Hi, we need a short length of vertical air-insulated busway, with its hanger, for the contractors who run our 400 A risers up flats and office blocks. One goes in at each floor. Its hanger carries one storey of riser, about 60 kg, and lets it move as it warms and the building settles. I want 7 mm of travel each way from the erection height, and the weight it takes shouldn't change by more than 15% over a normal 3 mm of growth. The fitter must be able to choose where on the section the hanger sits, over 150 mm. The riser's axis can be 150 to 190 mm from the wall.

It has L1, L2, L3, full neutral and earth, at 400 V, 50 Hz. It must stand 15 kA for 1 s with a 30 kA peak, and 9 kA for 1 s from any housing metal to earth. Clearance is 10 mm and creepage 12 mm at least, the housing stays within 30 K of the air, and it's IP40 once joined, all to IEC 61439-6. It must fit our existing joint pack: blades 40 x 5 mm without holes, 520 mm tip to tip, centred at -50, -25, 0, 25 and 55 mm from front to rear, earth last. They stand 30 mm out of the housing, whose ends are 115 mm wide and 190 mm deep, with the left and right sides open for the last 56 mm. The hanger gets M12 bolts into floor steel and M10 anchors into the wall. Keep it within 420 x 340 mm on plan and the lot under 17 kg.

We'll make 1,500 a year. Factory cost should stay under €220, with tooling paid back in the first year. We're a busbar and sheet-metal works with two assemblers and no budget for large press tools.

**Design reasoning**

## What one floor asks

**Weight.** The storey is 600 N. The section with its brackets is about 11.0 kg (bars 4.6, housing 2.5, brackets 2.0, slip stops 0.4, the rest 1.5), or 108 N. A 15% change over 3 mm allows 0.15 × 708 / 3 = 35 N/mm, so the support must already be deflected by 20 mm at rest.

**Fault.** Bars 25 mm apart push each other with 2×10⁻⁷ × 30,000² / 0.025 = 7,200 N/m.

**Heat.** Three copper bars lose 3 × 400² × 2.1×10⁻⁸ × 0.52 / 0.0002 = 26 W.

## Layouts weighed

| Question | Option | Outcome |
|---|---|---|
| Housing | One closed extrusion | Four windows to mill, supports fastened blind |
| | Folded steel box | Support seats and hanger grooves must be welded on: too much labour |
| | **Two long profiles, two shorter covers** | The saw makes the windows |
| Float | Rubber columns | 20 mm at 15% strain needs 133 mm of height; at a 1.5 MPa modulus each is only 32 mm across and buckles |
| | **Four coil springs on studs** | Guided, adjustable |
| Grip | Bolts through the housing | 150 mm of choice needs rows of open holes, against IP40 |
| | **Hooks in a continuous groove** | Any height, which the slip stops turn into 15 mm steps |
| Bars' weight | Bolts through the bars | Four live bars need insulated bolts |
| | **Notches standing on the supports** | No extra parts, but a second comb shape |

## Bars that stand on notches

The joint pack fixes 40 × 5 mm. Aluminium of that size would lose about 43 W. At a cautious 4 W/m²K over 0.33 m² of housing and notched ribs, that is 33 K, over the limit; copper gives 20 K.

Supports stand 130 mm apart, and 130 mm from the blade tips. With the joint packs holding the blades, the bending stress at a notch is at most 7.2 × 130² / 8 / (34 × 5² / 6) = 107 MPa, which suits hard-drawn R300 copper. The notches leave 170 mm², or 2.35 A/mm².

Each support is a pair of opposed combs. The lowest pair fits 3 mm deep notches with 0.3 mm of end float. The upper two pairs only guide the bars, so the copper can grow. The live bars are sleeved between the lowest combs and the upper joint.

## Housing and earth path

Both profiles share one extrusion die and both covers another, which keeps tooling low. Grooved cover lips slide over beads on the profiles' flanges, with 0.5 mm of play on each side of a flange. Six aluminium channels carry the combs and tie the profiles together.

A copper link joins the earth bar to the rear profile, and a strap joins it to both covers. The strap's 30 × 2 mm carries 150 A/mm² at 9 kA, and warms by about 160 K in 1 s. All aluminium is passivated, because its seats must conduct.

## Springs between two stops

Wire of 2.5 mm, 20 mm outside, with 10 active coils gives 81,500 × 2.5⁴ / (8 × 17.5³ × 10) = 7.4 N/mm. Four, preloaded 23.5 mm, carry 698 N. Three millimetres changes that by 13%.

A tube inside each spring keeps the coils off the thread and stops the riser 8 mm down, where the springs carry 936 N. The top nuts hold the riser during erection; backed off by 9 mm, they become the upper stop.

## Clamping without drilling

Four hooks reach into the profiles' dovetails and pull the brackets against the covers. Each M5 bolt at 2.5 Nm gives about 2.5 kN. At a friction of 0.15 the bracket faces hold 4 × 2,500 × 0.15 = 1.5 kN, against 936 N. The undercut slopes 3 mm over 4 mm, so it draws the hook in.

That grip rests on bolt torque alone, and a slipping riser could hurt someone. So a 5 mm slip stop, front and rear, lies on both brackets with its tongue in a notch across the cooling ribs. It catches the section after 0.5 mm of slip, and the housing stays closed. If one stop takes all 936 N, its crossbar sees 468 × 46 / (21.5 × 5² / 6) = 240 MPa, or about 263 MPa with the twist, which suits S355. Each of the three ribs then takes 312 N, at most 6.5 mm above the notch's floor: 312 × 6.5 / (2 × 9² / 6) = 75 MPa.

The notches set the brackets in 15 mm steps. Moving the seat nuts up to 7.5 mm either way covers what lies between; at the highest setting the top nuts can back off by only 6 mm instead of 9 if a full pitch of the stud is to show above them.

## Hanger sheet: 3 mm

A stud loads the channel's flange with 234 N, 19 mm from the bend. Over the washer's 30 mm that is 99 MPa. In 2 mm sheet it would be 222 MPa, close to S235's yield. In 5 mm, the hanger's 5 kg of sheet would grow by 3.3 kg and break the 17 kg limit.

Separate floor feet outside the channels would need about 30 mm more on each side, or 360 mm in all. The M12 bolts therefore go through the channels' own lower flanges.

## Pieces and processes

| Piece | Material | Process and what it asks |
|---|---|---|
| Profiles, covers | 6063-T6 | Extruded, sawn, drilled, the profiles' ribs notched with a 6 mm cutter; walls near 2 mm |
| Busbars, earth bar | Copper ETP | Drawn bar, notched, cropped and coined in small dies, tinned |
| Combs | BMC | Compression moulded; 1° draft, a slide for the screw holes |
| Carriers | 6063-T6 | Stock channel, sawn and drilled |
| Link, strap | Copper ETP | Laser-cut, bent, tinned; holes clear of bends |
| Channels, end plates | S235 | Laser-cut, channels bent, welded, then zinc-plated |
| Brackets | S355 | Laser-cut, bent, tapped; cold-forming grade for a 3 mm radius |
| Slip stops | S355 | Laser-cut from 5 mm sheet, left flat |
| Hooks | S355 | Laser-cut, shut round a mandrel |
| Springs | Spring steel | Coiled, ends ground, plated and baked |
| Guide tubes | S235 | Sawn tube |

Laser and brake suit the sheet parts because there is no budget for large press tools. Bought parts are the M10 studs, nuts, washers, screws, clinch nuts and heat-shrink sleeves.

## Order of assembly

1. Sleeve the live bars; screw link and strap to the earth bar, and combs to carriers.
2. Set the profiles in a jig, slide the earth bar in from below and screw its link to the rear profile.
3. Fit three supports on one side, put in the live bars, and close with the other three.
4. Slide on the covers and screw them to the strap.
5. Clamp on the brackets with their tops level with a rib notch, then slide in the slip stops and screw them to the brackets.
6. Fit studs, seat nuts, tubes and springs to the channels; lower the section on, fit the top nuts and set the springs to 119 mm.

## Check against the brief

| Target | Verdict |
|---|---|
| 60 kg storey | Met: 698 N against 708 N, trimmed at the seat nuts |
| 7 mm each way | Met as set: 8 down, 9 up. Missed at the highest setting between notches: 6 up, so the studs need at least 1 mm more above the nuts. Raising the seat nuts to trim the weight takes as much from the downward travel: 0.3 mm for the 10 N lacking, and at most 1 mm, or 30 N, which the springs' load tolerance must respect |
| 15% over 3 mm | Met: 13% |
| Hanger position, 150 mm | Missed: the grip spans 210 mm, but the lower blades clear the channels over only about 40 mm of it, see below |
| Axis 150–190 mm from wall | Met: 143–196 mm |
| Three phases, full neutral, earth | Met: five bars of 40 × 5 mm |
| 400 A, housing within 30 K | To be tested; estimate 20 K |
| 15 kA, 30 kA peak | To be tested; bars 107 MPa, notches warm by about 50 K |
| 9 kA to earth | To be tested, bolted seats above all |
| Clearance 10, creepage 12 mm | Met: at least 13 mm each, with the bars shifted in their slots |
| 400 V, IP40, IEC 61439-6 | To be tested with joint packs; a lone section has open ends |
| Joint pack sizes | Met: unpierced 40 × 5 mm blades, 520 mm tip to tip, at -50, -25, 0, 25 and 55 mm, 30 mm proud; ends 115 × 190 mm, sides open for 56 mm |
| M12 floor bolts, M10 anchors | Met: 14 mm slots, 11 mm holes |
| 420 × 340 mm | Met: 371 × 300 mm |
| 17 kg | Met: 15.0 kg, which leaves 2.0 kg for the longer studs |
| €220, tooling payback | Not costed; shared dies, stock sections and laser-cut sheet serve it. Parts, tooling and two assemblers' hours for 1,500 a year must be added up before release |

Weak spots, all still open:

- With the brackets at mid-section, the lower blades lie between the channels, where no joint can be made. Clamping the hanger 105 mm lower on the section lifts the blade tips 40 mm above the channels; the joint pack's fit there must be tried. For the full 150 mm, the studs must be longer and the springs higher by at least 150 − 40 + 8 = 118 mm, as the riser can sink 8 mm, plus the room the joint pack needs below the tips; the studs' sway must be worked out, and they add at least 0.2 kg.
- The channels need bearing at both ends. The end plates alone don't carry them, so the buyer must say whether every floor offers both.
- The grip depends on the hook bolts' torque, which belongs in the service check; the contractors' agreement to that is still to be asked for. If it goes slack, the riser rests on the slip stops, so both must be screwed on before the hanger is loaded.
- If the top nuts aren't backed off after erection, the riser can't rise. A warning label beside them is needed, and isn't in the model yet.

The model that follows doesn't yet have the longer studs, and can't be released without them.

design.py (build123d, millimetres) builds the pieces and their assembly, and ends with product, the parts list, where each made piece names the folder of its shop programs. Its other words: bodies: what moves as one, the first standing still; joins: how the copies of a body hold; joints: a tree, each at 0 in the pose drawn; after: joints that move first; holds_by: the pair that keeps a setting, or hand, or load; flexible: thin and springy; stops: copies that meet at the end of a range; followers: pushed along until they touch; springs: their two ends; order: each copy with the way it comes from, and how far; show: about six seconds of the product at work; stands: false if it is held, hung or bolted down; mounted: what a wall, door or bench holds; in_place: wound, tied or threaded where it sits; carries: the load of its use; yearly: how many are made in a year; spec: the ratings, loads, sizes and flows of such a product; tools: tool points with their payload.

FILE: design.py
"""Vertical air-insulated busway section, 400 A, five bars, on its spring hanger."""
from build123d import *


# Housing, passivated so that every bolted or clamped seat conducts
WIDTH, DEPTH = 115, 190
FOOT_Z = 40  # the foot is a joint end like the head
PROFILE_LENGTH, WINDOW = 460, 56  # the covers leave a window for the joint pack at each end
COVER_Z, COVER_LENGTH = FOOT_Z + WINDOW, PROFILE_LENGTH - 2 * WINDOW
WALL = 2.5
RECESS_MOUTH, RECESS_FLOOR, RECESS_DEPTH = 27.5, 30.5, 13.5  # half widths of the dovetail, and its depth
UNDERCUT_DEPTH = 4  # so steep that it draws the hooks in without friction
RIBS, RIB_PITCH, RIB_HEIGHT, RIB_ROOT, RIB_TIP = 3, 9, 10, 2.2, 1.8
BOSS_X, BOSS_Y, BOSS_WIDTH = 38, 11, 8.5
RAIL_X, RAIL_TIP, RAIL_DEPTH = 33.5, 26.5, 30
LINE_X, LINE_DEPTH = 19.5, 0.4
BEAD_X, BEAD_WIDTH, BEAD_HEIGHT = 50, 2, 1.8  # on each flange, for the groove in a cover's lip
COVER_WALL, COVER_LIP, COVER_REACH, COVER_RIM = 2, 3.8, 14.5, 1.8
COVER_PLAY = 0.5  # on each side of each flange, so a cover may be 1 wider or narrower
PLAY, DIE_RADIUS = 0.4, 0.4

# Conductors: L1, L2, L3 and N from the front, then the bare earth bar
BAR_WIDTH, BAR_THICK, BAR_EDGE, BAR_PITCH, BAR_PROUD = 40, 5, 1, 25, 30
BAR_Z, BAR_LENGTH = FOOT_Z - BAR_PROUD, PROFILE_LENGTH + 2 * BAR_PROUD
EARTH_KEY = 5  # the earth blade stands off the pitch, so a section turned round can't enter the joint pack
LIVE_Y, EARTH_Y = [i * BAR_PITCH for i in (-2, -1, 0, 1)], 2 * BAR_PITCH + EARTH_KEY
LEAD_IN = 1
DIMPLE_D, DIMPLE_DEPTH, DIMPLE_PITCH, DIMPLE_COUNT, DIMPLE_CENTRE = 2.1, 0.6, (4.2, 4.6), (9, 10), 24.5
SLEEVE_WALL, SLEEVE_GRIP, BARE_HEAD, BARE_FOOT = 0.7, 0.08, 73, 140  # as shrunk

# Supports: the lowest anchors the bare bars, the others guide them as they grow
ANCHOR_COMB_Z, GUIDE_COMB_Z = 140, (270, 400)
SUPPORT_Z = (ANCHOR_COMB_Z, *GUIDE_COMB_Z)
COMB_THICK, COMB_TIP, COMB_DRAFT = 12, 0.5, 1
COMB_SCREW_Y, COMB_PILOT, COMB_PILOT_DEPTH = 37.5, 3.6, 12
NOTCH_DEPTH, NOTCH_LENGTH, NOTCH_RADIUS = 3, COMB_THICK + 0.3, 0.5
NOTCH_TOP = ANCHOR_COMB_Z + COMB_THICK / 2 - BAR_Z
CARRIER_SIZE, CARRIER_WALL, CARRIER_LENGTH, CARRIER_HOLE = 16, 2, 179, 4.5
CARRIER_BEVEL = 25  # the ends clear the covers' lips by a saw cut, not a notch
CARRIER_SCREW, CARRIER_WASHER, CARRIER_SCREW_Y = 4, 1, DEPTH / 2 - BOSS_Y

# Earth link to the rear profile and earth strap to both covers
LINK_WIDTH, LINK_THICK, LINK_LEG, LINK_RADIUS = 52, 2, 26, 2
LINK_STEP = DEPTH / 2 - RECESS_DEPTH - WALL - EARTH_Y - BAR_THICK / 2
LINK_HOLE_Z, LINK_BAR_X, LINK_WEB_X, EARTH_HOLE, CLINCH_HOLE = 16, 10, 17.5, 6.6, 8.7
STRAP_WIDTH, STRAP_Y, STRAP_END = 30, EARTH_Y - BAR_THICK / 2, 12
EARTH_Z = COVER_Z + STRAP_WIDTH / 2  # a spanner reaches the bar's screws through the lower window
LINK_Z = EARTH_Z + LINK_HOLE_Z
CONICAL_WASHER, CLINCH_SHANK = 1.5, 0.9

STEEL, BEND_RADIUS, SLOT_WIDTH = 3, 3, 14
CHANNEL_X, CHANNEL_Y, CHANNEL_LENGTH, CHANNEL_HEIGHT, CHANNEL_FLANGE = -191, 100, 368, 75, 50
STUD_SLOTS_X, STUD_SLOT_LENGTH = (-101, 52), 72
FLOOR_SLOTS, FLOOR_SLOT_X, FLOOR_SLOT_PITCH, FLOOR_SLOT_LENGTH = 3, 106, 42, 33  # for M12 floor bolts
PLATE_HEIGHT = 120
ANCHOR_Z, ANCHOR_HOLE = (37.5, 100), 11  # M10 wall anchors, ISO 273 medium
STUD_X, STUD_Y, STUD_TOP, STUD_LENGTH, STUD_PITCH = 81, 125, 258, 200, 1.5
WASHER, NUT, LOCK_NUT = 2.5, 8.4, 9
SPRING_Z, SPRING_LENGTH, SPRING_OUTER, SPRING_WIRE, SPRING_COILS = 107, 119, 20, 2.5, 10
SPRING_PRELOAD = 23.5  # four springs of 7.4 N/mm then balance one storey and the section itself
SEAT_NUT_Z = SPRING_Z - WASHER - LOCK_NUT
SEAT_DROP = SEAT_NUT_Z - CHANNEL_HEIGHT - WASHER - NUT  # how far a seat nut can be run down
SINK, RISE = 8, 9  # travel of the riser
TUBE_D, TUBE_WALL, TUBE_LENGTH = 13, 1, SPRING_LENGTH - SINK
BRACKET_X, BRACKET_Z = WIDTH / 2 + COVER_WALL, SPRING_Z + SPRING_LENGTH + WASHER
BRACKET_LENGTH, BRACKET_HEIGHT, BRACKET_FOOT, BRACKET_LIP = 300, 100, 46, 24
SHOULDER_HEIGHT, LIP_ROOT, LIP_TIP = 50, 115, 95  # where the slanted ends begin; half lengths of the lip
FOOT_SLOT_LENGTH, FOOT_SLOT_WIDTH, TOP_NUT_Z = 26, 12, BRACKET_Z + STEEL + WASHER
HOOK_SLOTS, HOOK_SLOT_LENGTH, HOOK_SLOT_WIDTH = [(89.5, 21), (98, 81)], 30, 6  # the lower slots suit a shallower section
HOOK_X, HOOK_Y, HOOK_Z = 12, 108, BRACKET_Z + HOOK_SLOTS[1][1]
HOOK_TAKE_UP = 2  # the barrel stays clear of the bracket as the nut is drawn, so the bolt's whole pull clamps the housing
HOOK_LENGTH, HOOK_THICK, HOOK_NOSE, HOOK_STEP, HOOK_CORNER = BRACKET_X - HOOK_TAKE_UP - HOOK_X, 2, 9, 4, 1.5
HOOK_BORE, CREASE_ANGLE, CREASE_FLAT, CREASE_RADIUS = 6.6, 30, 2.2, 3
HOOK_HEEL, HOOK_BARB = HOOK_Y - DEPTH / 2, 4.5  # the barb lies on the undercut and stops short of the flank
BOLT_LENGTH, HOOK_WASHER = 80, 1.2  # each nut is drawn to 2.5 Nm, or 2.5 kN
# Slip stops: they lie on the brackets and reach into notches across the cooling ribs, outside the housing's wall
STOP_Z, STOP_THICK, STOP_TIP = BRACKET_Z + BRACKET_HEIGHT, 5, 86
STOP_NOTCH, STOP_PITCH, STOP_STEPS = 6, 15, 7  # steps each way from mid-section
STOP_OUTLINE = [(24, STOP_TIP), (24, 98.5), (60.5, 98.5), (60.5, 70), (82, 70), (82, 98), (62, 120)]  # clear of the top nuts
STOP_SCREW_X, STOP_SCREW_Y, STOP_HOLE = BRACKET_X + 15, 80, 5.5


def mirrored(half):
    """A closed outline from its half at +x."""
    return half + [(-x, y) for x, y in reversed(half)]


def profile_section():
    floor, back = RECESS_DEPTH, RECESS_DEPTH + WALL
    boss_from, boss_to = BOSS_Y - BOSS_WIDTH / 2, BOSS_Y + BOSS_WIDTH / 2
    with BuildSketch() as section:
        Polygon(*mirrored([
            (RECESS_FLOOR, floor), (RECESS_FLOOR, UNDERCUT_DEPTH), (RECESS_MOUTH, 0), (WIDTH / 2, 0), (WIDTH / 2, WALL),
            (RAIL_X, WALL), (RAIL_X, boss_from), (BOSS_X, boss_from), (BOSS_X, boss_to), (RAIL_X, boss_to),
            (RAIL_X, RAIL_DEPTH), (RAIL_TIP, RAIL_DEPTH), (RAIL_TIP, RAIL_DEPTH - WALL),
            (RAIL_X - WALL, RAIL_DEPTH - WALL), (RAIL_X - WALL, back)]), align=None)
        with Locations((0, floor)), GridLocations(RIB_PITCH, 0, RIBS, 1):  # cooling ribs
            Polygon(*mirrored([(RIB_TIP / 2, -RIB_HEIGHT), (RIB_ROOT / 2, 0)]), align=None)
        with Locations((0, WALL)), GridLocations(2 * BEAD_X, 0, 2, 1):
            Rectangle(BEAD_WIDTH, 2 * BEAD_HEIGHT)
        fillet(section.vertices(), DIE_RADIUS)
        with Locations((0, floor)), GridLocations(2 * LINE_X, 0, 2, 1):  # drill lines
            RegularPolygon(LINE_DEPTH, 4, mode=Mode.SUBTRACT)
    return section.sketch


def make_front_profile():
    with BuildPart() as profile:
        extrude(profile_section(), PROFILE_LENGTH, dir=(0, 0, 1))
        with Locations(*[(0, 0, STOP_Z + STOP_THICK / 2 - FOOT_Z + i * STOP_PITCH) for i in range(-STOP_STEPS, STOP_STEPS + 1)]):
            Box(RIBS * RIB_PITCH, DEPTH / 2 - STOP_TIP + 1, STOP_NOTCH,  # notches for the slip stops, in the ribs only
                align=(Align.CENTER, Align.MIN, Align.CENTER), mode=Mode.SUBTRACT)
        for side in (-1, 1):  # M4 threads for the carriers run out behind the undercut
            with Locations(*[Plane((side * BOSS_X, BOSS_Y, z - FOOT_Z), z_dir=(side, 0, 0)) for z in SUPPORT_Z]):
                Hole(CARRIER_SCREW / 2, BOSS_X - RECESS_MOUTH)
    return profile.part


def make_rear_profile():
    with BuildPart() as profile:
        add(make_front_profile())
        with Locations(Plane.XZ), Locations((0, LINK_Z + LINK_HOLE_Z - FOOT_Z)), GridLocations(2 * LINK_WEB_X, 0, 2, 1):
            Hole(EARTH_HOLE / 2)
    return profile.part


def cover_section():
    """The plate lies along x; at each edge a rim and a grooved lip take a profile's flange between them."""
    rim, lip = DEPTH / 2 + COVER_PLAY, DEPTH / 2 - WALL - COVER_PLAY
    with BuildSketch() as section:
        Polygon(*mirrored([
            (rim + COVER_RIM, -COVER_WALL), (rim + COVER_RIM, COVER_RIM), (rim, COVER_RIM), (rim, 0), (lip, 0),
            (lip, COVER_REACH), (lip - COVER_LIP, COVER_REACH), (lip - COVER_LIP, 0)]), align=None)
        with Locations((0, WIDTH / 2 - BEAD_X)), GridLocations(2 * lip, 0, 2, 1):
            Rectangle(2 * BEAD_HEIGHT, BEAD_WIDTH + 2 * COVER_PLAY, mode=Mode.SUBTRACT)
        fillet(section.vertices(), DIE_RADIUS)
    return section.sketch


def make_cover():
    with BuildPart() as cover:
        extrude(cover_section(), COVER_LENGTH, dir=(0, 0, 1))
        with Locations(Plane.XZ), Locations((0, EARTH_Z - COVER_Z)):  # for the earth strap
            Hole(EARTH_HOLE / 2)
    return cover.part


def make_busbar():
    """40 x 5 hard-drawn bar, R300 to EN 13601; its unpierced blades go into the maker's one-bolt joint pack."""
    with BuildPart() as bar:
        with BuildSketch():
            RectangleRounded(BAR_WIDTH, BAR_THICK, BAR_EDGE)
        extrude(amount=BAR_LENGTH)
        with BuildSketch(Plane.XZ):  # the bar stands on the anchor combs by these notches
            with Locations((0, NOTCH_TOP)), GridLocations(BAR_WIDTH, 0, 2, 1):
                RectangleRounded(2 * NOTCH_DEPTH, NOTCH_LENGTH, NOTCH_RADIUS, align=(Align.CENTER, Align.MAX))
        extrude(amount=BAR_THICK, both=True, mode=Mode.SUBTRACT)
        with BuildSketch(Plane.YZ):
            with Locations((0, BAR_LENGTH / 2)), GridLocations(BAR_THICK, BAR_LENGTH, 2, 2):
                RegularPolygon(LEAD_IN, 4)
        extrude(amount=BAR_WIDTH, both=True, mode=Mode.SUBTRACT)
        blades = [Plane((0, side * BAR_THICK / 2, z), x_dir=(1, 0, 0), z_dir=(0, -side, 0))
                  for side in (-1, 1) for z in (DIMPLE_CENTRE, BAR_LENGTH - DIMPLE_CENTRE)]
        with Locations(*blades), GridLocations(*DIMPLE_PITCH, *DIMPLE_COUNT):  # coined dimples
            Cone(DIMPLE_D / 2, 0, DIMPLE_DEPTH, align=(Align.CENTER, Align.CENTER, Align.MIN), mode=Mode.SUBTRACT)
    return bar.part


def make_earth_bar():
    with BuildPart() as bar:
        add(make_busbar())
        with Locations(Plane.XZ), Locations((0, EARTH_Z - BAR_Z)), GridLocations(2 * LINK_BAR_X, 0, 2, 1):
            Hole(EARTH_HOLE / 2)
    return bar.part


def make_sleeve():
    with BuildPart() as sleeve:
        with BuildSketch(Plane.XY.offset(BARE_FOOT)):
            RectangleRounded(BAR_WIDTH + 2 * SLEEVE_WALL, BAR_THICK + 2 * SLEEVE_WALL, BAR_EDGE + SLEEVE_WALL)
            RectangleRounded(BAR_WIDTH - SLEEVE_GRIP, BAR_THICK - SLEEVE_GRIP, BAR_EDGE - SLEEVE_GRIP / 2, mode=Mode.SUBTRACT)
        extrude(amount=BAR_LENGTH - BARE_FOOT - BARE_HEAD)
    return sleeve.part


def slotted_comb(span, skin):
    """Half of a bar support. A pair's slots are span long, and larger by a skin all round the live bars."""
    with BuildPart() as comb:
        with BuildSketch() as outline:
            with Locations((COMB_TIP, 0)):
                Rectangle(BOSS_X, DEPTH - 2 * RAIL_DEPTH - 2 * PLAY, align=(Align.MIN, Align.CENTER))
            with Locations(*[(0, y) for y in LIVE_Y]):  # slots
                Rectangle(span + 2 * skin, BAR_THICK + PLAY + 2 * skin, mode=Mode.SUBTRACT)
            with Locations((0, EARTH_Y)):
                Rectangle(span, BAR_THICK + PLAY, mode=Mode.SUBTRACT)
            fillet(outline.vertices().group_by(Axis.X)[0], 2)
        extrude(amount=COMB_THICK / 2, taper=COMB_DRAFT)
        mirror(about=Plane.XY)
        back = Plane.YZ.offset(BOSS_X)
        split(bisect_by=back, keep=Keep.BOTTOM)
        with Locations(back), GridLocations(2 * COMB_SCREW_Y, 0, 2, 1):
            Hole(COMB_PILOT / 2, COMB_PILOT_DEPTH)
    return comb.part


def make_comb():
    return slotted_comb(BAR_WIDTH + PLAY, SLEEVE_WALL)


def make_anchor_comb():
    return slotted_comb(BAR_WIDTH - 2 * (NOTCH_DEPTH - NOTCH_RADIUS), 0)


def make_carrier():
    """A channel whose back carries a comb, and ties and bonds the two profiles together."""
    with BuildPart() as carrier:
        with BuildSketch(Plane.YZ):
            Rectangle(CARRIER_SIZE, CARRIER_SIZE, align=(Align.CENTER, Align.MIN))
            with Locations((0, CARRIER_WALL)):
                Rectangle(CARRIER_SIZE - 2 * CARRIER_WALL, CARRIER_SIZE, align=(Align.CENTER, Align.MIN), mode=Mode.SUBTRACT)
        extrude(amount=CARRIER_LENGTH / 2)
        split(bisect_by=Plane.YZ.offset(CARRIER_LENGTH / 2).rotated((0, -CARRIER_BEVEL, 0)), keep=Keep.BOTTOM)
        with Locations((COMB_SCREW_Y, 0), (CARRIER_SCREW_Y, 0)):
            Hole(CARRIER_HOLE / 2)
        mirror(about=Plane.YZ)
    return carrier.part


def make_earth_link():
    half = LINK_THICK / 2
    with BuildPart() as link:
        with BuildSketch(Plane.YZ):
            with BuildLine():
                FilletPolyline((half, -LINK_LEG), (half, 0), (LINK_STEP - half, 0), (LINK_STEP - half, LINK_LEG), radius=LINK_RADIUS + half)
            trace(line_width=LINK_THICK)
        extrude(amount=LINK_WIDTH / 2, both=True)
        for x, z in ((LINK_BAR_X, -LINK_HOLE_Z), (LINK_WEB_X, LINK_HOLE_Z)):
            with Locations(Plane.XZ), Locations((-x, z), (x, z)):
                Hole(CLINCH_HOLE / 2)
    return link.part


def make_earth_strap():
    """A U from the earth bar's front face to the middle of each cover; it also fixes the covers lengthwise."""
    half = LINK_THICK / 2
    with BuildPart() as strap:
        with BuildSketch():
            with BuildLine():
                FilletPolyline(*mirrored([(WIDTH / 2 - half, -STRAP_END), (WIDTH / 2 - half, STRAP_Y - half)]), radius=LINK_RADIUS + half)
            trace(line_width=LINK_THICK)
        extrude(amount=STRAP_WIDTH / 2, both=True)
        with Locations(Plane.XZ), GridLocations(2 * LINK_BAR_X, 0, 2, 1):
            Hole(EARTH_HOLE / 2)
        with Locations(Plane.YZ):
            Hole(CLINCH_HOLE / 2)
    return strap.part


def folded_section(height, foot, lip):
    """A C of the hanger's sheet: the back on the y axis, foot and lip toward +x."""
    with BuildSketch() as section:
        Polygon((0, 0), (foot, 0), (foot, STEEL), (STEEL, STEEL), (STEEL, height - STEEL),
                (lip, height - STEEL), (lip, height), (0, height), align=None)
        fillet(section.vertices().group_by(Axis.X)[1], BEND_RADIUS)
        fillet(section.vertices().group_by(Axis.X)[0], BEND_RADIUS + STEEL)
    return section.sketch


def make_rear_channel():
    """It lies on the floor, or spans from the wall to the slab's edge; both ends are borne."""
    with BuildPart() as channel:
        with BuildSketch(Plane.YZ.offset(CHANNEL_X)):
            add(folded_section(CHANNEL_HEIGHT, CHANNEL_FLANGE, CHANNEL_FLANGE))
        extrude(amount=CHANNEL_LENGTH)
        with BuildSketch(Plane.XY.offset(CHANNEL_HEIGHT)):
            with Locations(*[(x, STUD_Y - CHANNEL_Y) for x in STUD_SLOTS_X]):
                SlotOverall(STUD_SLOT_LENGTH, SLOT_WIDTH)
        extrude(amount=-STEEL, mode=Mode.SUBTRACT)
        with BuildSketch():
            with Locations((FLOOR_SLOT_X, STUD_Y - CHANNEL_Y)), GridLocations(FLOOR_SLOT_PITCH, 0, FLOOR_SLOTS, 1):
                SlotOverall(FLOOR_SLOT_LENGTH, SLOT_WIDTH)
        extrude(amount=STEEL, mode=Mode.SUBTRACT)
    return channel.part


def make_front_channel():
    with BuildPart() as channel:
        mirror(make_rear_channel(), about=Plane.XZ)
    return channel.part


def make_end_plate():
    with BuildPart() as plate:
        with BuildSketch():
            RectangleRounded(CHANNEL_FLANGE, PLATE_HEIGHT, 1.5, align=Align.MIN)
        extrude(amount=STEEL)
        with Locations(*[(CHANNEL_FLANGE / 2, z) for z in ANCHOR_Z]):
            Hole(ANCHOR_HOLE / 2)
    return plate.part


def make_bracket():
    bend, end = BEND_RADIUS + STEEL, BRACKET_LENGTH / 2
    with BuildPart() as bracket:
        with BuildSketch(Plane.XZ):
            add(folded_section(BRACKET_HEIGHT, BRACKET_FOOT, BRACKET_LIP))
        extrude(amount=-end)
        with BuildSketch(Plane.YZ):  # slanted end of the upright, and slots for the hook at two heights
            Polygon((end, SHOULDER_HEIGHT), (end, BRACKET_HEIGHT), (LIP_ROOT, BRACKET_HEIGHT), (LIP_ROOT, BRACKET_HEIGHT - bend), align=None)
            with Locations(*HOOK_SLOTS):
                SlotOverall(HOOK_SLOT_LENGTH, HOOK_SLOT_WIDTH)
        extrude(amount=BRACKET_LIP, mode=Mode.SUBTRACT)
        with BuildSketch(Plane.XY.offset(BRACKET_HEIGHT)):  # slanted end of the lip
            Polygon((bend, LIP_ROOT), (BRACKET_LIP, LIP_TIP), (BRACKET_LIP, LIP_ROOT), align=None)
            with Locations((STOP_SCREW_X - BRACKET_X, STOP_SCREW_Y)):  # M4 thread for a slip stop
                Circle(CARRIER_SCREW / 2)
        extrude(amount=-STEEL, mode=Mode.SUBTRACT)
        with BuildSketch():
            with Locations((STUD_X - BRACKET_X, STUD_Y)):
                SlotOverall(FOOT_SLOT_LENGTH, FOOT_SLOT_WIDTH, rotation=90)
        extrude(amount=STEEL, mode=Mode.SUBTRACT)
        mirror(about=Plane.XZ)
    return bracket.part


def make_slip_stop():
    """It bridges both brackets with its tongue in the ribs, so the riser can't slip through a slack grip."""
    with BuildPart() as stop:
        with BuildSketch() as outline:
            Polygon(*mirrored(STOP_OUTLINE), align=None)
            fillet(outline.vertices(), 2)
        extrude(amount=STOP_THICK)
        with Locations((-STOP_SCREW_X, STOP_SCREW_Y), (STOP_SCREW_X, STOP_SCREW_Y)):
            Hole(STOP_HOLE / 2)
    return stop.part


def hook_cheek():
    """One side of the hook, from the bolt at y = 0: a step over the cover's rim, a heel on the flange, a nose in the dovetail."""
    throat, step = Vector(RECESS_MOUTH - HOOK_X, HOOK_HEEL), Vector(HOOK_LENGTH - HOOK_STEP, HOOK_HEEL - HOOK_STEP)
    barb = throat + Vector(RECESS_FLOOR - RECESS_MOUTH, UNDERCUT_DEPTH).normalized() * HOOK_BARB
    with BuildSketch() as cheek:
        Polygon((0, 0), (HOOK_LENGTH, 0), (HOOK_LENGTH, step.Y), step, (step.X, HOOK_HEEL), throat, barb,
                (barb.X, HOOK_HEEL + HOOK_NOSE), (HOOK_NOSE, HOOK_HEEL + HOOK_NOSE), (0, HOOK_HEEL), align=None)
        fillet([v for v in cheek.vertices() if v.Y > 0 and Vector(v) not in (throat, barb)], HOOK_CORNER)
        fillet([v for v in cheek.vertices() if Vector(v) in (throat, barb)], DIE_RADIUS)
    return cheek.sketch


def make_hook():
    """A barrel that shuts round the bolt, creased into two cheeks."""
    barrel = (HOOK_BORE + HOOK_THICK) / 2
    with BuildPart() as hook:
        with BuildSketch(Plane.YZ):
            with BuildLine():
                eye = CenterArc((0, 0), barrel, 180, 90 + CREASE_ANGLE)
                flat = PolarLine(eye @ 1, CREASE_FLAT, CREASE_ANGLE)
                crease = JernArc(flat @ 1, flat % 1, CREASE_RADIUS + HOOK_THICK / 2, -CREASE_ANGLE)
                PolarLine(crease @ 1, HOOK_HEEL + HOOK_NOSE, 0)
            trace(line_width=HOOK_THICK)
        extrude(amount=HOOK_LENGTH, dir=(1, 0, 0))
        mirror(about=Plane.XY)
        with BuildSketch():
            add(hook_cheek())
            Rectangle(HOOK_LENGTH, 2 * barrel, align=(Align.MIN, Align.MAX))
        extrude(amount=2 * barrel, both=True, mode=Mode.INTERSECT)
    return hook.part


def ring(outer, bore, height):
    with BuildPart() as part:
        with BuildSketch():
            Circle(outer / 2)
            Circle(bore / 2, mode=Mode.SUBTRACT)
        extrude(amount=height)
    return part.part


def make_spring():
    return ring(SPRING_OUTER, SPRING_OUTER - 2 * SPRING_WIRE, SPRING_LENGTH)


def make_guide_tube():
    """The smooth core of the spring: it keeps the coils off the thread and ends the downward travel."""
    return ring(TUBE_D, TUBE_D - 2 * TUBE_WALL, TUBE_LENGTH)


def make_stud():
    with BuildPart() as stud:
        Cylinder(5, STUD_LENGTH, align=(Align.CENTER, Align.CENTER, Align.MAX))
        chamfer(stud.edges().filter_by(GeomType.CIRCLE), 0.6)
    return stud.part


def make_nut(d, flats, height):
    with BuildPart() as nut:
        add(ring(1.2 * flats, d, height))
        chamfer(nut.edges().filter_by(GeomType.CIRCLE).group_by(SortBy.RADIUS)[-1], 0.09 * flats)
        with BuildSketch():
            RegularPolygon(flats / 2, 6, major_radius=False)
        extrude(amount=height, mode=Mode.INTERSECT)
    return nut.part


def make_clinch_nut():
    with BuildPart() as nut:
        add(ring(11, 6, 4))
        with Locations((0, 0, -CLINCH_SHANK)):
            add(ring(CLINCH_HOLE, 6, CLINCH_SHANK))
    return nut.part


def make_hex_screw(d, length, flats, height):
    with BuildPart() as screw:
        add(make_nut(d, flats, height))
        with Locations((0, 0, -length)):
            Cylinder(d / 2, length + height, align=(Align.CENTER, Align.CENTER, Align.MIN))
    return screw.part


def make_comb_screw():
    with BuildPart() as screw:
        Cylinder(4, 3.5, align=(Align.CENTER, Align.CENTER, Align.MIN))
        fillet(screw.edges().sort_by(Axis.Z)[-1], 1.5)
        Cylinder(2.1, 13, align=(Align.CENTER, Align.CENTER, Align.MAX))
        with Locations((0, 0, 3.5)), PolarLocations(0, 2, angular_range=180):
            Box(4.4, 1, 4, mode=Mode.SUBTRACT)
    return screw.part


def make_socket_screw(d, length, head, height, key, edge):
    with BuildPart() as screw:
        Cylinder(head / 2, height, align=(Align.CENTER, Align.CENTER, Align.MIN))
        fillet(screw.edges().sort_by(Axis.Z)[-1], edge)
        Cylinder(d / 2, length, align=(Align.CENTER, Align.CENTER, Align.MAX))
        with BuildSketch(Plane.XY.offset(height)):
            RegularPolygon(key / 2, 6, major_radius=False)
        extrude(amount=-height / 2, mode=Mode.SUBTRACT)
    return screw.part


def on_studs(z):
    return [Pos(x, y, z) for y in (-STUD_Y, STUD_Y) for x in (STUD_X, -STUD_X)]


if __name__ == "__main__":
    busbar, sleeve, comb, carrier, cover = make_busbar(), make_sleeve(), make_comb(), make_carrier(), make_cover()
    end_plate, bracket, hook, spring, tube = make_end_plate(), make_bracket(), make_hook(), make_spring(), make_guide_tube()
    stud, nut, lock_nut, washer = make_stud(), make_nut(10, 16, NUT), make_nut(10, 16, LOCK_NUT), ring(30, 10.5, WASHER)
    hook_bolt, hook_nut, hook_washer = make_hex_screw(5, BOLT_LENGTH, 8, 3.5), make_nut(5, 8, 4.7), ring(11, 5.3, HOOK_WASHER)
    carrier_screw, carrier_washer = make_socket_screw(CARRIER_SCREW, 10, 7.6, 2.2, 2.5, 1.9), ring(9, 4.3, CARRIER_WASHER)
    earth_screw, conical_washer = make_hex_screw(6, 16, 10, 4), ring(14, 6.4, CONICAL_WASHER)
    anchor_comb, comb_screw, clinch_nut, slip_stop = make_anchor_comb(), make_comb_screw(), make_clinch_nut(), make_slip_stop()

    sides = [Rot(), Rot(Z=180)]
    supports = [Pos(Z=z) * Rot(Y=flip) for z in SUPPORT_Z for flip in (0, 180)]
    carrier_seats, comb_seats = ([place * Pos(BOSS_X + CARRIER_WALL, end * y) * Rot(Y=90) for place in supports for end in (-1, 1)]
                                 for y in (CARRIER_SCREW_Y, COMB_SCREW_Y))
    bar_seats = [Pos(x, STRAP_Y - LINK_THICK, EARTH_Z) * Rot(X=90) for x in (-LINK_BAR_X, LINK_BAR_X)]
    web_seats = [Pos(x, DEPTH / 2 - RECESS_DEPTH, LINK_Z + LINK_HOLE_Z) * Rot(X=-90) for x in (-LINK_WEB_X, LINK_WEB_X)]
    cover_seats = [side * Pos(BRACKET_X, 0, EARTH_Z) * Rot(Y=90) for side in sides]
    earth_seats = bar_seats + web_seats + cover_seats
    clinch_seats = [seat * Pos(Z=-grip - LINK_THICK) * Rot(X=180)
                    for seats, grip in ((bar_seats, LINK_THICK + BAR_THICK), (web_seats, WALL), (cover_seats, COVER_WALL)) for seat in seats]
    corners = [Pos(Z=HOOK_Z) * turn for turn in (Rot(), Rot(Y=180), Rot(X=180), Rot(Z=180))]
    bolt_seats = [corner * Pos(HOOK_X, -HOOK_Y) * Rot(Y=-90) for corner in corners]
    hook_seats = [corner * Pos(BRACKET_X + STEEL, -HOOK_Y) * Rot(Y=90) for corner in corners]
    stop_seats = [side * Pos(x, STOP_SCREW_Y, STOP_Z + STOP_THICK) for side in sides for x in (-STOP_SCREW_X, STOP_SCREW_X)]

    assembly = Compound(children=[
        Pos(0, -CHANNEL_Y) * make_front_channel(),  # Front channel-1
        Pos(0, CHANNEL_Y) * make_rear_channel(),  # Rear channel-1
        *[Pos(CHANNEL_X - STEEL, y) * Plane.YZ.location * end_plate for y in (-CHANNEL_Y - CHANNEL_FLANGE, CHANNEL_Y)],  # End plate
        *[place * stud for place in on_studs(STUD_TOP)],  # Stud
        *[place * nut for z in (CHANNEL_HEIGHT - STEEL - WASHER - NUT, CHANNEL_HEIGHT + WASHER) for place in on_studs(z)],  # Nut
        *[place * lock_nut for z in (SEAT_NUT_Z, TOP_NUT_Z) for place in on_studs(z)],  # Setting nut
        *[place * washer for z in (CHANNEL_HEIGHT - STEEL - WASHER, CHANNEL_HEIGHT, SPRING_Z - WASHER) for place in on_studs(z)],  # Washer
        *[place * washer for z in (BRACKET_Z - WASHER, BRACKET_Z + STEEL) for place in on_studs(z)],  # Washer
        *[place * tube for place in on_studs(SPRING_Z)],  # Guide tube
        *[place * spring for place in on_studs(SPRING_Z)],  # Spring
        *[side * Pos(BRACKET_X, 0, BRACKET_Z) * bracket for side in sides],  # Bracket
        *[side * Pos(0, 0, STOP_Z) * slip_stop for side in sides],  # Slip stop
        *[corner * Pos(HOOK_X, -HOOK_Y) * hook for corner in corners],  # Hook
        *[seat * Pos(Z=HOOK_WASHER) * hook_bolt for seat in bolt_seats],  # Hook bolt
        *[seat * hook_washer for seat in hook_seats + bolt_seats],  # Hook washer
        *[seat * Pos(Z=HOOK_WASHER) * hook_nut for seat in hook_seats],  # Hook nut
        Pos(0, -DEPTH / 2, FOOT_Z) * make_front_profile(),  # Front profile-1
        Pos(0, DEPTH / 2, FOOT_Z) * Rot(Z=180) * make_rear_profile(),  # Rear profile-1
        *[side * Pos(WIDTH / 2, 0, COVER_Z) * Rot(Z=90) * cover for side in sides],  # Cover
        *[Pos(0, y, BAR_Z) * busbar for y in LIVE_Y],  # Busbar
        *[Pos(0, y, BAR_Z) * sleeve for y in LIVE_Y],  # Sleeve
        Pos(0, EARTH_Y, BAR_Z) * make_earth_bar(),  # Earth bar-1
        *[place * anchor_comb for place in supports[:2]],  # Anchor comb
        *[place * comb for place in supports[2:]],  # Comb
        *[place * Pos(BOSS_X, 0) * Plane.YZ.location * carrier for place in supports],  # Carrier
        *[seat * comb_screw for seat in comb_seats],  # Comb screw
        *[seat * carrier_washer for seat in carrier_seats + stop_seats],  # Carrier washer
        *[seat * Pos(Z=CARRIER_WASHER) * carrier_screw for seat in carrier_seats + stop_seats],  # Carrier screw
        Pos(0, EARTH_Y + BAR_THICK / 2, LINK_Z) * make_earth_link(),  # Earth link-1
        Pos(Z=EARTH_Z) * make_earth_strap(),  # Earth strap-1
        *[seat * clinch_nut for seat in clinch_seats],  # Clinch nut
        *[seat * conical_washer for seat in earth_seats],  # Conical washer
        *[seat * Pos(Z=CONICAL_WASHER) * earth_screw for seat in earth_seats],  # Earth screw
    ])

UP, DOWN, RIGHT, LEFT, FRONT, REAR = [0, 0, 1], [0, 0, -1], [1, 0, 0], [-1, 0, 0], [0, -1, 0], [0, 1, 0]
STUDS = {i: (place.position.X, place.position.Y) for i, place in enumerate(on_studs(0), 1)}
RELEASED = {f"release {i}": 360 * RISE / STUD_PITCH for i in STUDS}


def copies(name, first, last, step=1):
    return [f"{name}-{i}" for i in range(first, last + 1, step)]


def put(names, way, travel):
    return {"put": names, "from": way, "travel": travel}


def support_steps(numbers, way):
    return [put(names, way, 70) for i in numbers
            for names in ([f"@support {i}"], copies("Carrier washer", 2 * i - 1, 2 * i), copies("Carrier screw", 2 * i - 1, 2 * i))]


def made(folder, material, finish):
    return {"folder": folder, "material": material, "finish": finish}


def plated(name, material, grams):
    return {"bought": name, "material": material, "finish": "zinc steel", "grams": grams}


def prevailing_nut(d, pitch, height, grams):
    return {**plated(f"all-metal prevailing-torque lock nut ISO 7719 M{d}", "bolt steel 23MnB4", grams),
            "threads": [{"male": False, "d": d, "pitch": pitch, "from": [0, 0, 0], "to": [0, 0, height]}]}


def nut_joint(name, body, i, low, high, **more):
    """A nut on stud i that runs from low to high, in mm."""
    return {"name": f"{name} {i}", "type": "screw", "on": "base", "moves": f"{body} {i}", "at": [*STUDS[i], SPRING_Z], "axis": UP,
            "pitch": STUD_PITCH, "range": [360 * low / STUD_PITCH, 360 * high / STUD_PITCH], **more}


product = {
    "name": "Vertical air-insulated busway section with spring hanger",
    "yearly": 1500,
    "pieces": {
        "Front profile": made("front_profile", "aluminium 6063-T6", "aluminium"),
        "Rear profile": made("rear_profile", "aluminium 6063-T6", "aluminium"),
        "Cover": made("cover", "aluminium 6063-T6", "aluminium"),
        "Carrier": made("carrier", "aluminium 6063-T6", "aluminium"),
        "Busbar": made("busbar", "copper ETP", "tin"),
        "Earth bar": made("earth_bar", "copper ETP", "tin"),
        "Earth link": made("earth_link", "copper ETP", "tin"),
        "Earth strap": made("earth_strap", "copper ETP", "tin"),
        "Anchor comb": made("anchor_comb", "BMC", "#d8d2c4 plastic"),
        "Comb": made("comb", "BMC", "#d8d2c4 plastic"),
        "Front channel": made("front_channel", "mild steel S235", "zinc steel"),
        "Rear channel": made("rear_channel", "mild steel S235", "zinc steel"),
        "End plate": made("end_plate", "mild steel S235", "zinc steel"),
        "Bracket": made("bracket", "structural steel S355", "zinc steel"),  # the cold-forming grade S355MC to EN 10149-2
        "Slip stop": made("slip_stop", "structural steel S355", "zinc steel"),
        "Hook": made("hook", "structural steel S355", "zinc steel"),
        "Spring": made("spring", "spring steel", "zinc steel"),
        "Guide tube": made("guide_tube", "mild steel S235", "zinc steel"),
        "Sleeve": {"bought": "heat-shrink busbar sleeve 40/20, 1 kV, 105 C, cut to length", "material": "PVC", "finish": "#c0202c plastic", "flexible": True, "grams": 27},
        "Stud": {"bought": f"ROD M10x{STUD_LENGTH}"},  # class 8.8
        "Nut": {"bought": "ISO4032 M10"},
        "Setting nut": prevailing_nut(10, STUD_PITCH, LOCK_NUT, 10),
        "Washer": plated("large washer ISO 7093 M10", "mild steel S235", 12),
        "Hook bolt": {"bought": f"ISO4017 M5x{BOLT_LENGTH}", "finish": "zinc steel"},  # class 8.8
        "Hook washer": plated("conical spring washer DIN 6796 M5", "spring steel", 0.7),
        "Hook nut": {"bought": "ISO4032 M5"},
        "Comb screw": {"bought": "TAPPING 4.2x13", "finish": "zinc steel"},
        "Carrier screw": {"bought": "ISO7380 M4x10", "finish": "zinc steel"},
        "Carrier washer": plated("conical spring washer DIN 6796 M4", "spring steel", 0.4),  # pressed flat
        "Earth screw": {"bought": "ISO4017 M6x16", "finish": "zinc steel"},
        "Conical washer": plated("conical spring washer DIN 6796 M6", "spring steel", 1.4),  # pressed flat
        "Clinch nut": {"bought": "CLINCH M6"},
    },
    "bodies": {
        "base": ["Front channel-1", "Rear channel-1"],
        "riser": copies("Washer", 13, 20) + [copy for name, count in {
            "Bracket": 2, "Hook": 4, "Hook bolt": 4, "Hook washer": 8, "Hook nut": 4, "Front profile": 1, "Rear profile": 1, "Cover": 2,
            "Busbar": 4, "Sleeve": 4, "Earth bar": 1, "Anchor comb": 2, "Comb": 4, "Comb screw": 12, "Carrier": 6, "Slip stop": 2, "Carrier washer": 16,
            "Carrier screw": 16, "Earth link": 1, "Earth strap": 1, "Clinch nut": 6, "Conical washer": 6, "Earth screw": 6}.items()
            for copy in copies(name, 1, count)],
        **{f"seat nut {i}": [f"Setting nut-{i}"] for i in STUDS},
        **{f"seat {i}": [f"Washer-{8 + i}", f"Guide tube-{i}", f"Spring-{i}"] for i in STUDS},
        **{f"top nut {i}": [f"Setting nut-{4 + i}"] for i in STUDS},
    },
    "joins": [
        ["End plate-1", "Front channel-1", "weld"], ["End plate-2", "Rear channel-1", "weld"],  # MAG fillets
        # Clinched: copper flows into the shank's undercut
        *[[clinch, "Earth link-1", "press"] for clinch in copies("Clinch nut", 1, 4)],
        *[[clinch, "Earth strap-1", "press"] for clinch in copies("Clinch nut", 5, 6)],
        *[[f"Sleeve-{i}", f"Busbar-{i}", "press"] for i in (1, 2, 3, 4)],  # shrunk on
        *[[f"Guide tube-{i}", f"Washer-{8 + i}", "rests"] for i in STUDS],
    ],
    "joints": [
        # Only rising needs the top nuts backed off; the riser can sink at any time
        {"name": "float", "type": "slide", "on": "base", "moves": "riser", "at": [0, 0, BRACKET_Z], "axis": UP,
         "range": [-SINK, RISE], "after": RELEASED, "holds_by": "load"},  # heat and the riser's weight move it
        *[nut_joint("preload", "seat nut", i, -SEAT_DROP, SINK) for i in STUDS],
        *[{"name": f"seat lift {i}", "type": "slide", "on": "base", "moves": f"seat {i}", "at": [*at, SPRING_Z], "axis": UP,
           "range": [-SEAT_DROP, SINK]} for i, at in STUDS.items()],
        *[nut_joint("release", "top nut", i, 0, STUD_TOP - TOP_NUT_Z, comes_out=True) for i in STUDS],
    ],
    "stops": [{"joint": "float", "at": -SINK, "between": ["Washer-13", "Guide tube-1"]},
              {"joint": "float", "at": RISE, "between": ["Washer-17", "Setting nut-5"]},
              *[{"joint": f"preload {i}", "at": -360 * SEAT_DROP / STUD_PITCH, "between": [f"Setting nut-{i}", f"Nut-{4 + i}"]} for i in STUDS]],
    "followers": [{"joint": f"seat lift {i}", "between": [f"Washer-{8 + i}", f"Setting nut-{i}"], "toward": -1} for i in STUDS],
    "springs": [{"copy": f"Spring-{i}", "from": [f"seat {i}", [*at, SPRING_Z]], "to": ["riser", [*at, SPRING_Z + SPRING_LENGTH]]} for i, at in STUDS.items()],
    "order": [
        {"group": "strap", "steps": [{"put": ["Earth strap-1"]}, put(["Clinch nut-5"], LEFT, 20), put(["Clinch nut-6"], RIGHT, 20)]},
        {"group": "earth", "steps": [
            {"put": ["Earth link-1"]}, put(copies("Clinch nut", 1, 2), REAR, 30), put(copies("Clinch nut", 3, 4), FRONT, 30),
            put(["Earth bar-1"], FRONT, 20), put(["@strap"], FRONT, 20),
            put(copies("Conical washer", 1, 2), FRONT, 70), put(copies("Earth screw", 1, 2), FRONT, 90)]},
        # Each sleeve is threaded on wide, then shrunk by heat
        *[{"group": f"bar {i}", "steps": [{"put": [f"Busbar-{i}"]}, {"put": [f"Sleeve-{i}"], "in_place": "threaded"}]} for i in (1, 2, 3, 4)],
        *[{"group": f"support {i}", "steps": [
            {"put": [comb]}, put([f"Carrier-{i}"], way, 20), put(copies("Comb screw", 2 * i - 1, 2 * i), way, 30)]}
          for i, (comb, way) in enumerate(zip(copies("Anchor comb", 1, 2) + copies("Comb", 1, 4), 3 * [RIGHT, LEFT]), 1)],
        {"group": "section", "steps": [
            {"put": ["Front profile-1", "Rear profile-1"]},  # in a jig that sets the depth
            put(["@earth"], DOWN, BAR_LENGTH), put(copies("Conical washer", 3, 4), REAR, 30), put(copies("Earth screw", 3, 4), REAR, 40),
            *support_steps((2, 4, 6), LEFT), *[{"put": [f"@bar {i}"], "path": [[BAR_WIDTH / 2, 0, 0], [0, 0, BAR_LENGTH]]} for i in (1, 2, 3, 4)],
            *support_steps((1, 3, 5), RIGHT), put(copies("Cover", 1, 2), UP, BAR_LENGTH),
            *[put([f"{name}-{i}"], way, 30) for name in ("Conical washer", "Earth screw") for i, way in ((5, RIGHT), (6, LEFT))],
            *[step for i, (x, y) in enumerate(((-1, -1), (1, -1), (-1, 1), (1, 1)), 1) for step in (
                {"group": f"hook {i}", "steps": [
                    {"put": [f"Hook-{i}"]}, *[put([copy], [x, 0, 0], BOLT_LENGTH) for copy in (f"Hook washer-{4 + i}", f"Hook bolt-{i}")]]},
                {"put": [f"@hook {i}"], "path": [[4 * x, 4 * y, 0], [0, 20 * y, 0]]})],
            put(["Bracket-1"], RIGHT, 40), put(["Bracket-2"], LEFT, 40),
            *[put(copies(name, first, 4, 2), way, 50) for name in ("Hook washer", "Hook nut") for first, way in ((1, RIGHT), (2, LEFT))],
            *[step for i, way in ((1, REAR), (2, FRONT)) for step in (
                put([f"Slip stop-{i}"], way, 60), put(copies("Carrier washer", 2 * i + 11, 2 * i + 12), UP, 70),
                put(copies("Carrier screw", 2 * i + 11, 2 * i + 12), UP, 70))]]},
        # Each seat nut goes on from the stud's near end; it stays run down until the top nut has caught
        *[{"group": f"stud {i}", "steps": [
            {"put": [f"Stud-{i}"]}, *[put([copy], DOWN, 50) for copy in (f"Setting nut-{i}", f"Nut-{4 + i}", f"Washer-{4 + i}")]]} for i in STUDS],
        {"put": ["Front channel-1", "Rear channel-1"]}, put(copies("End plate", 1, 2), LEFT, 20),
        *[put([f"@stud {i}"], UP, STUD_LENGTH) for i in STUDS],
        *[{"put": copies(name, first, first + 1), "path": [[0, 0, -25], [0, way, 0]]} for name in ("Washer", "Nut") for first, way in ((1, -60), (3, 60))],
        put(copies("Washer", 9, 12), UP, 200), put(copies("Guide tube", 1, 4), UP, 200),
        put(copies("Spring", 1, 4), UP, 200), put(copies("Washer", 13, 16), UP, 50),
        put(["@section"], UP, 260), put(copies("Washer", 17, 20), UP, 40), put(copies("Setting nut", 5, 8), UP, 110),
    ],
    "show": [{"move": RELEASED, "seconds": 1.5}, {"move": {"float": RISE}, "seconds": 1}, {"move": {"float": -SINK}, "seconds": 1.5},
             {"move": {"float": RISE}, "seconds": 1.5}, {"move": {"float": 0}, "seconds": 0.5}],
    "carries": [{"on": ["Front profile-1", "Rear profile-1"], "newtons": 600}],  # one storey of riser
    "stands": False, "mounted": ["Front channel-1", "Rear channel-1"],
    # IP40 and the fault rating hold once joint packs clamp and cover both ends; alone, the ends are open
    "spec": {"volts": 400, "amps": 400, "hz": 50, "ka": 15, "bil_kv": 8, "watts_lost": 27, "cooling": "AN", "ip": 40, "grams": 15000,
             "mates": [[bar, "bar 40x5"] for bar in copies("Busbar", 1, 4) + ["Earth bar-1"]]
                      + [[channel, "floor bolt slots"] for channel in ("Front channel-1", "Rear channel-1")]
                      + [[plate, "wall anchor plate"] for plate in copies("End plate", 1, 2)],
             # It leaves sideways between the studs, once both joint packs, the slip stops, the hooks and the right bracket are off
             "swap": {"pull": RIGHT, "grip": "Front profile-1", "release": "Hook nut-1", "live": False, "tools": True}},
}
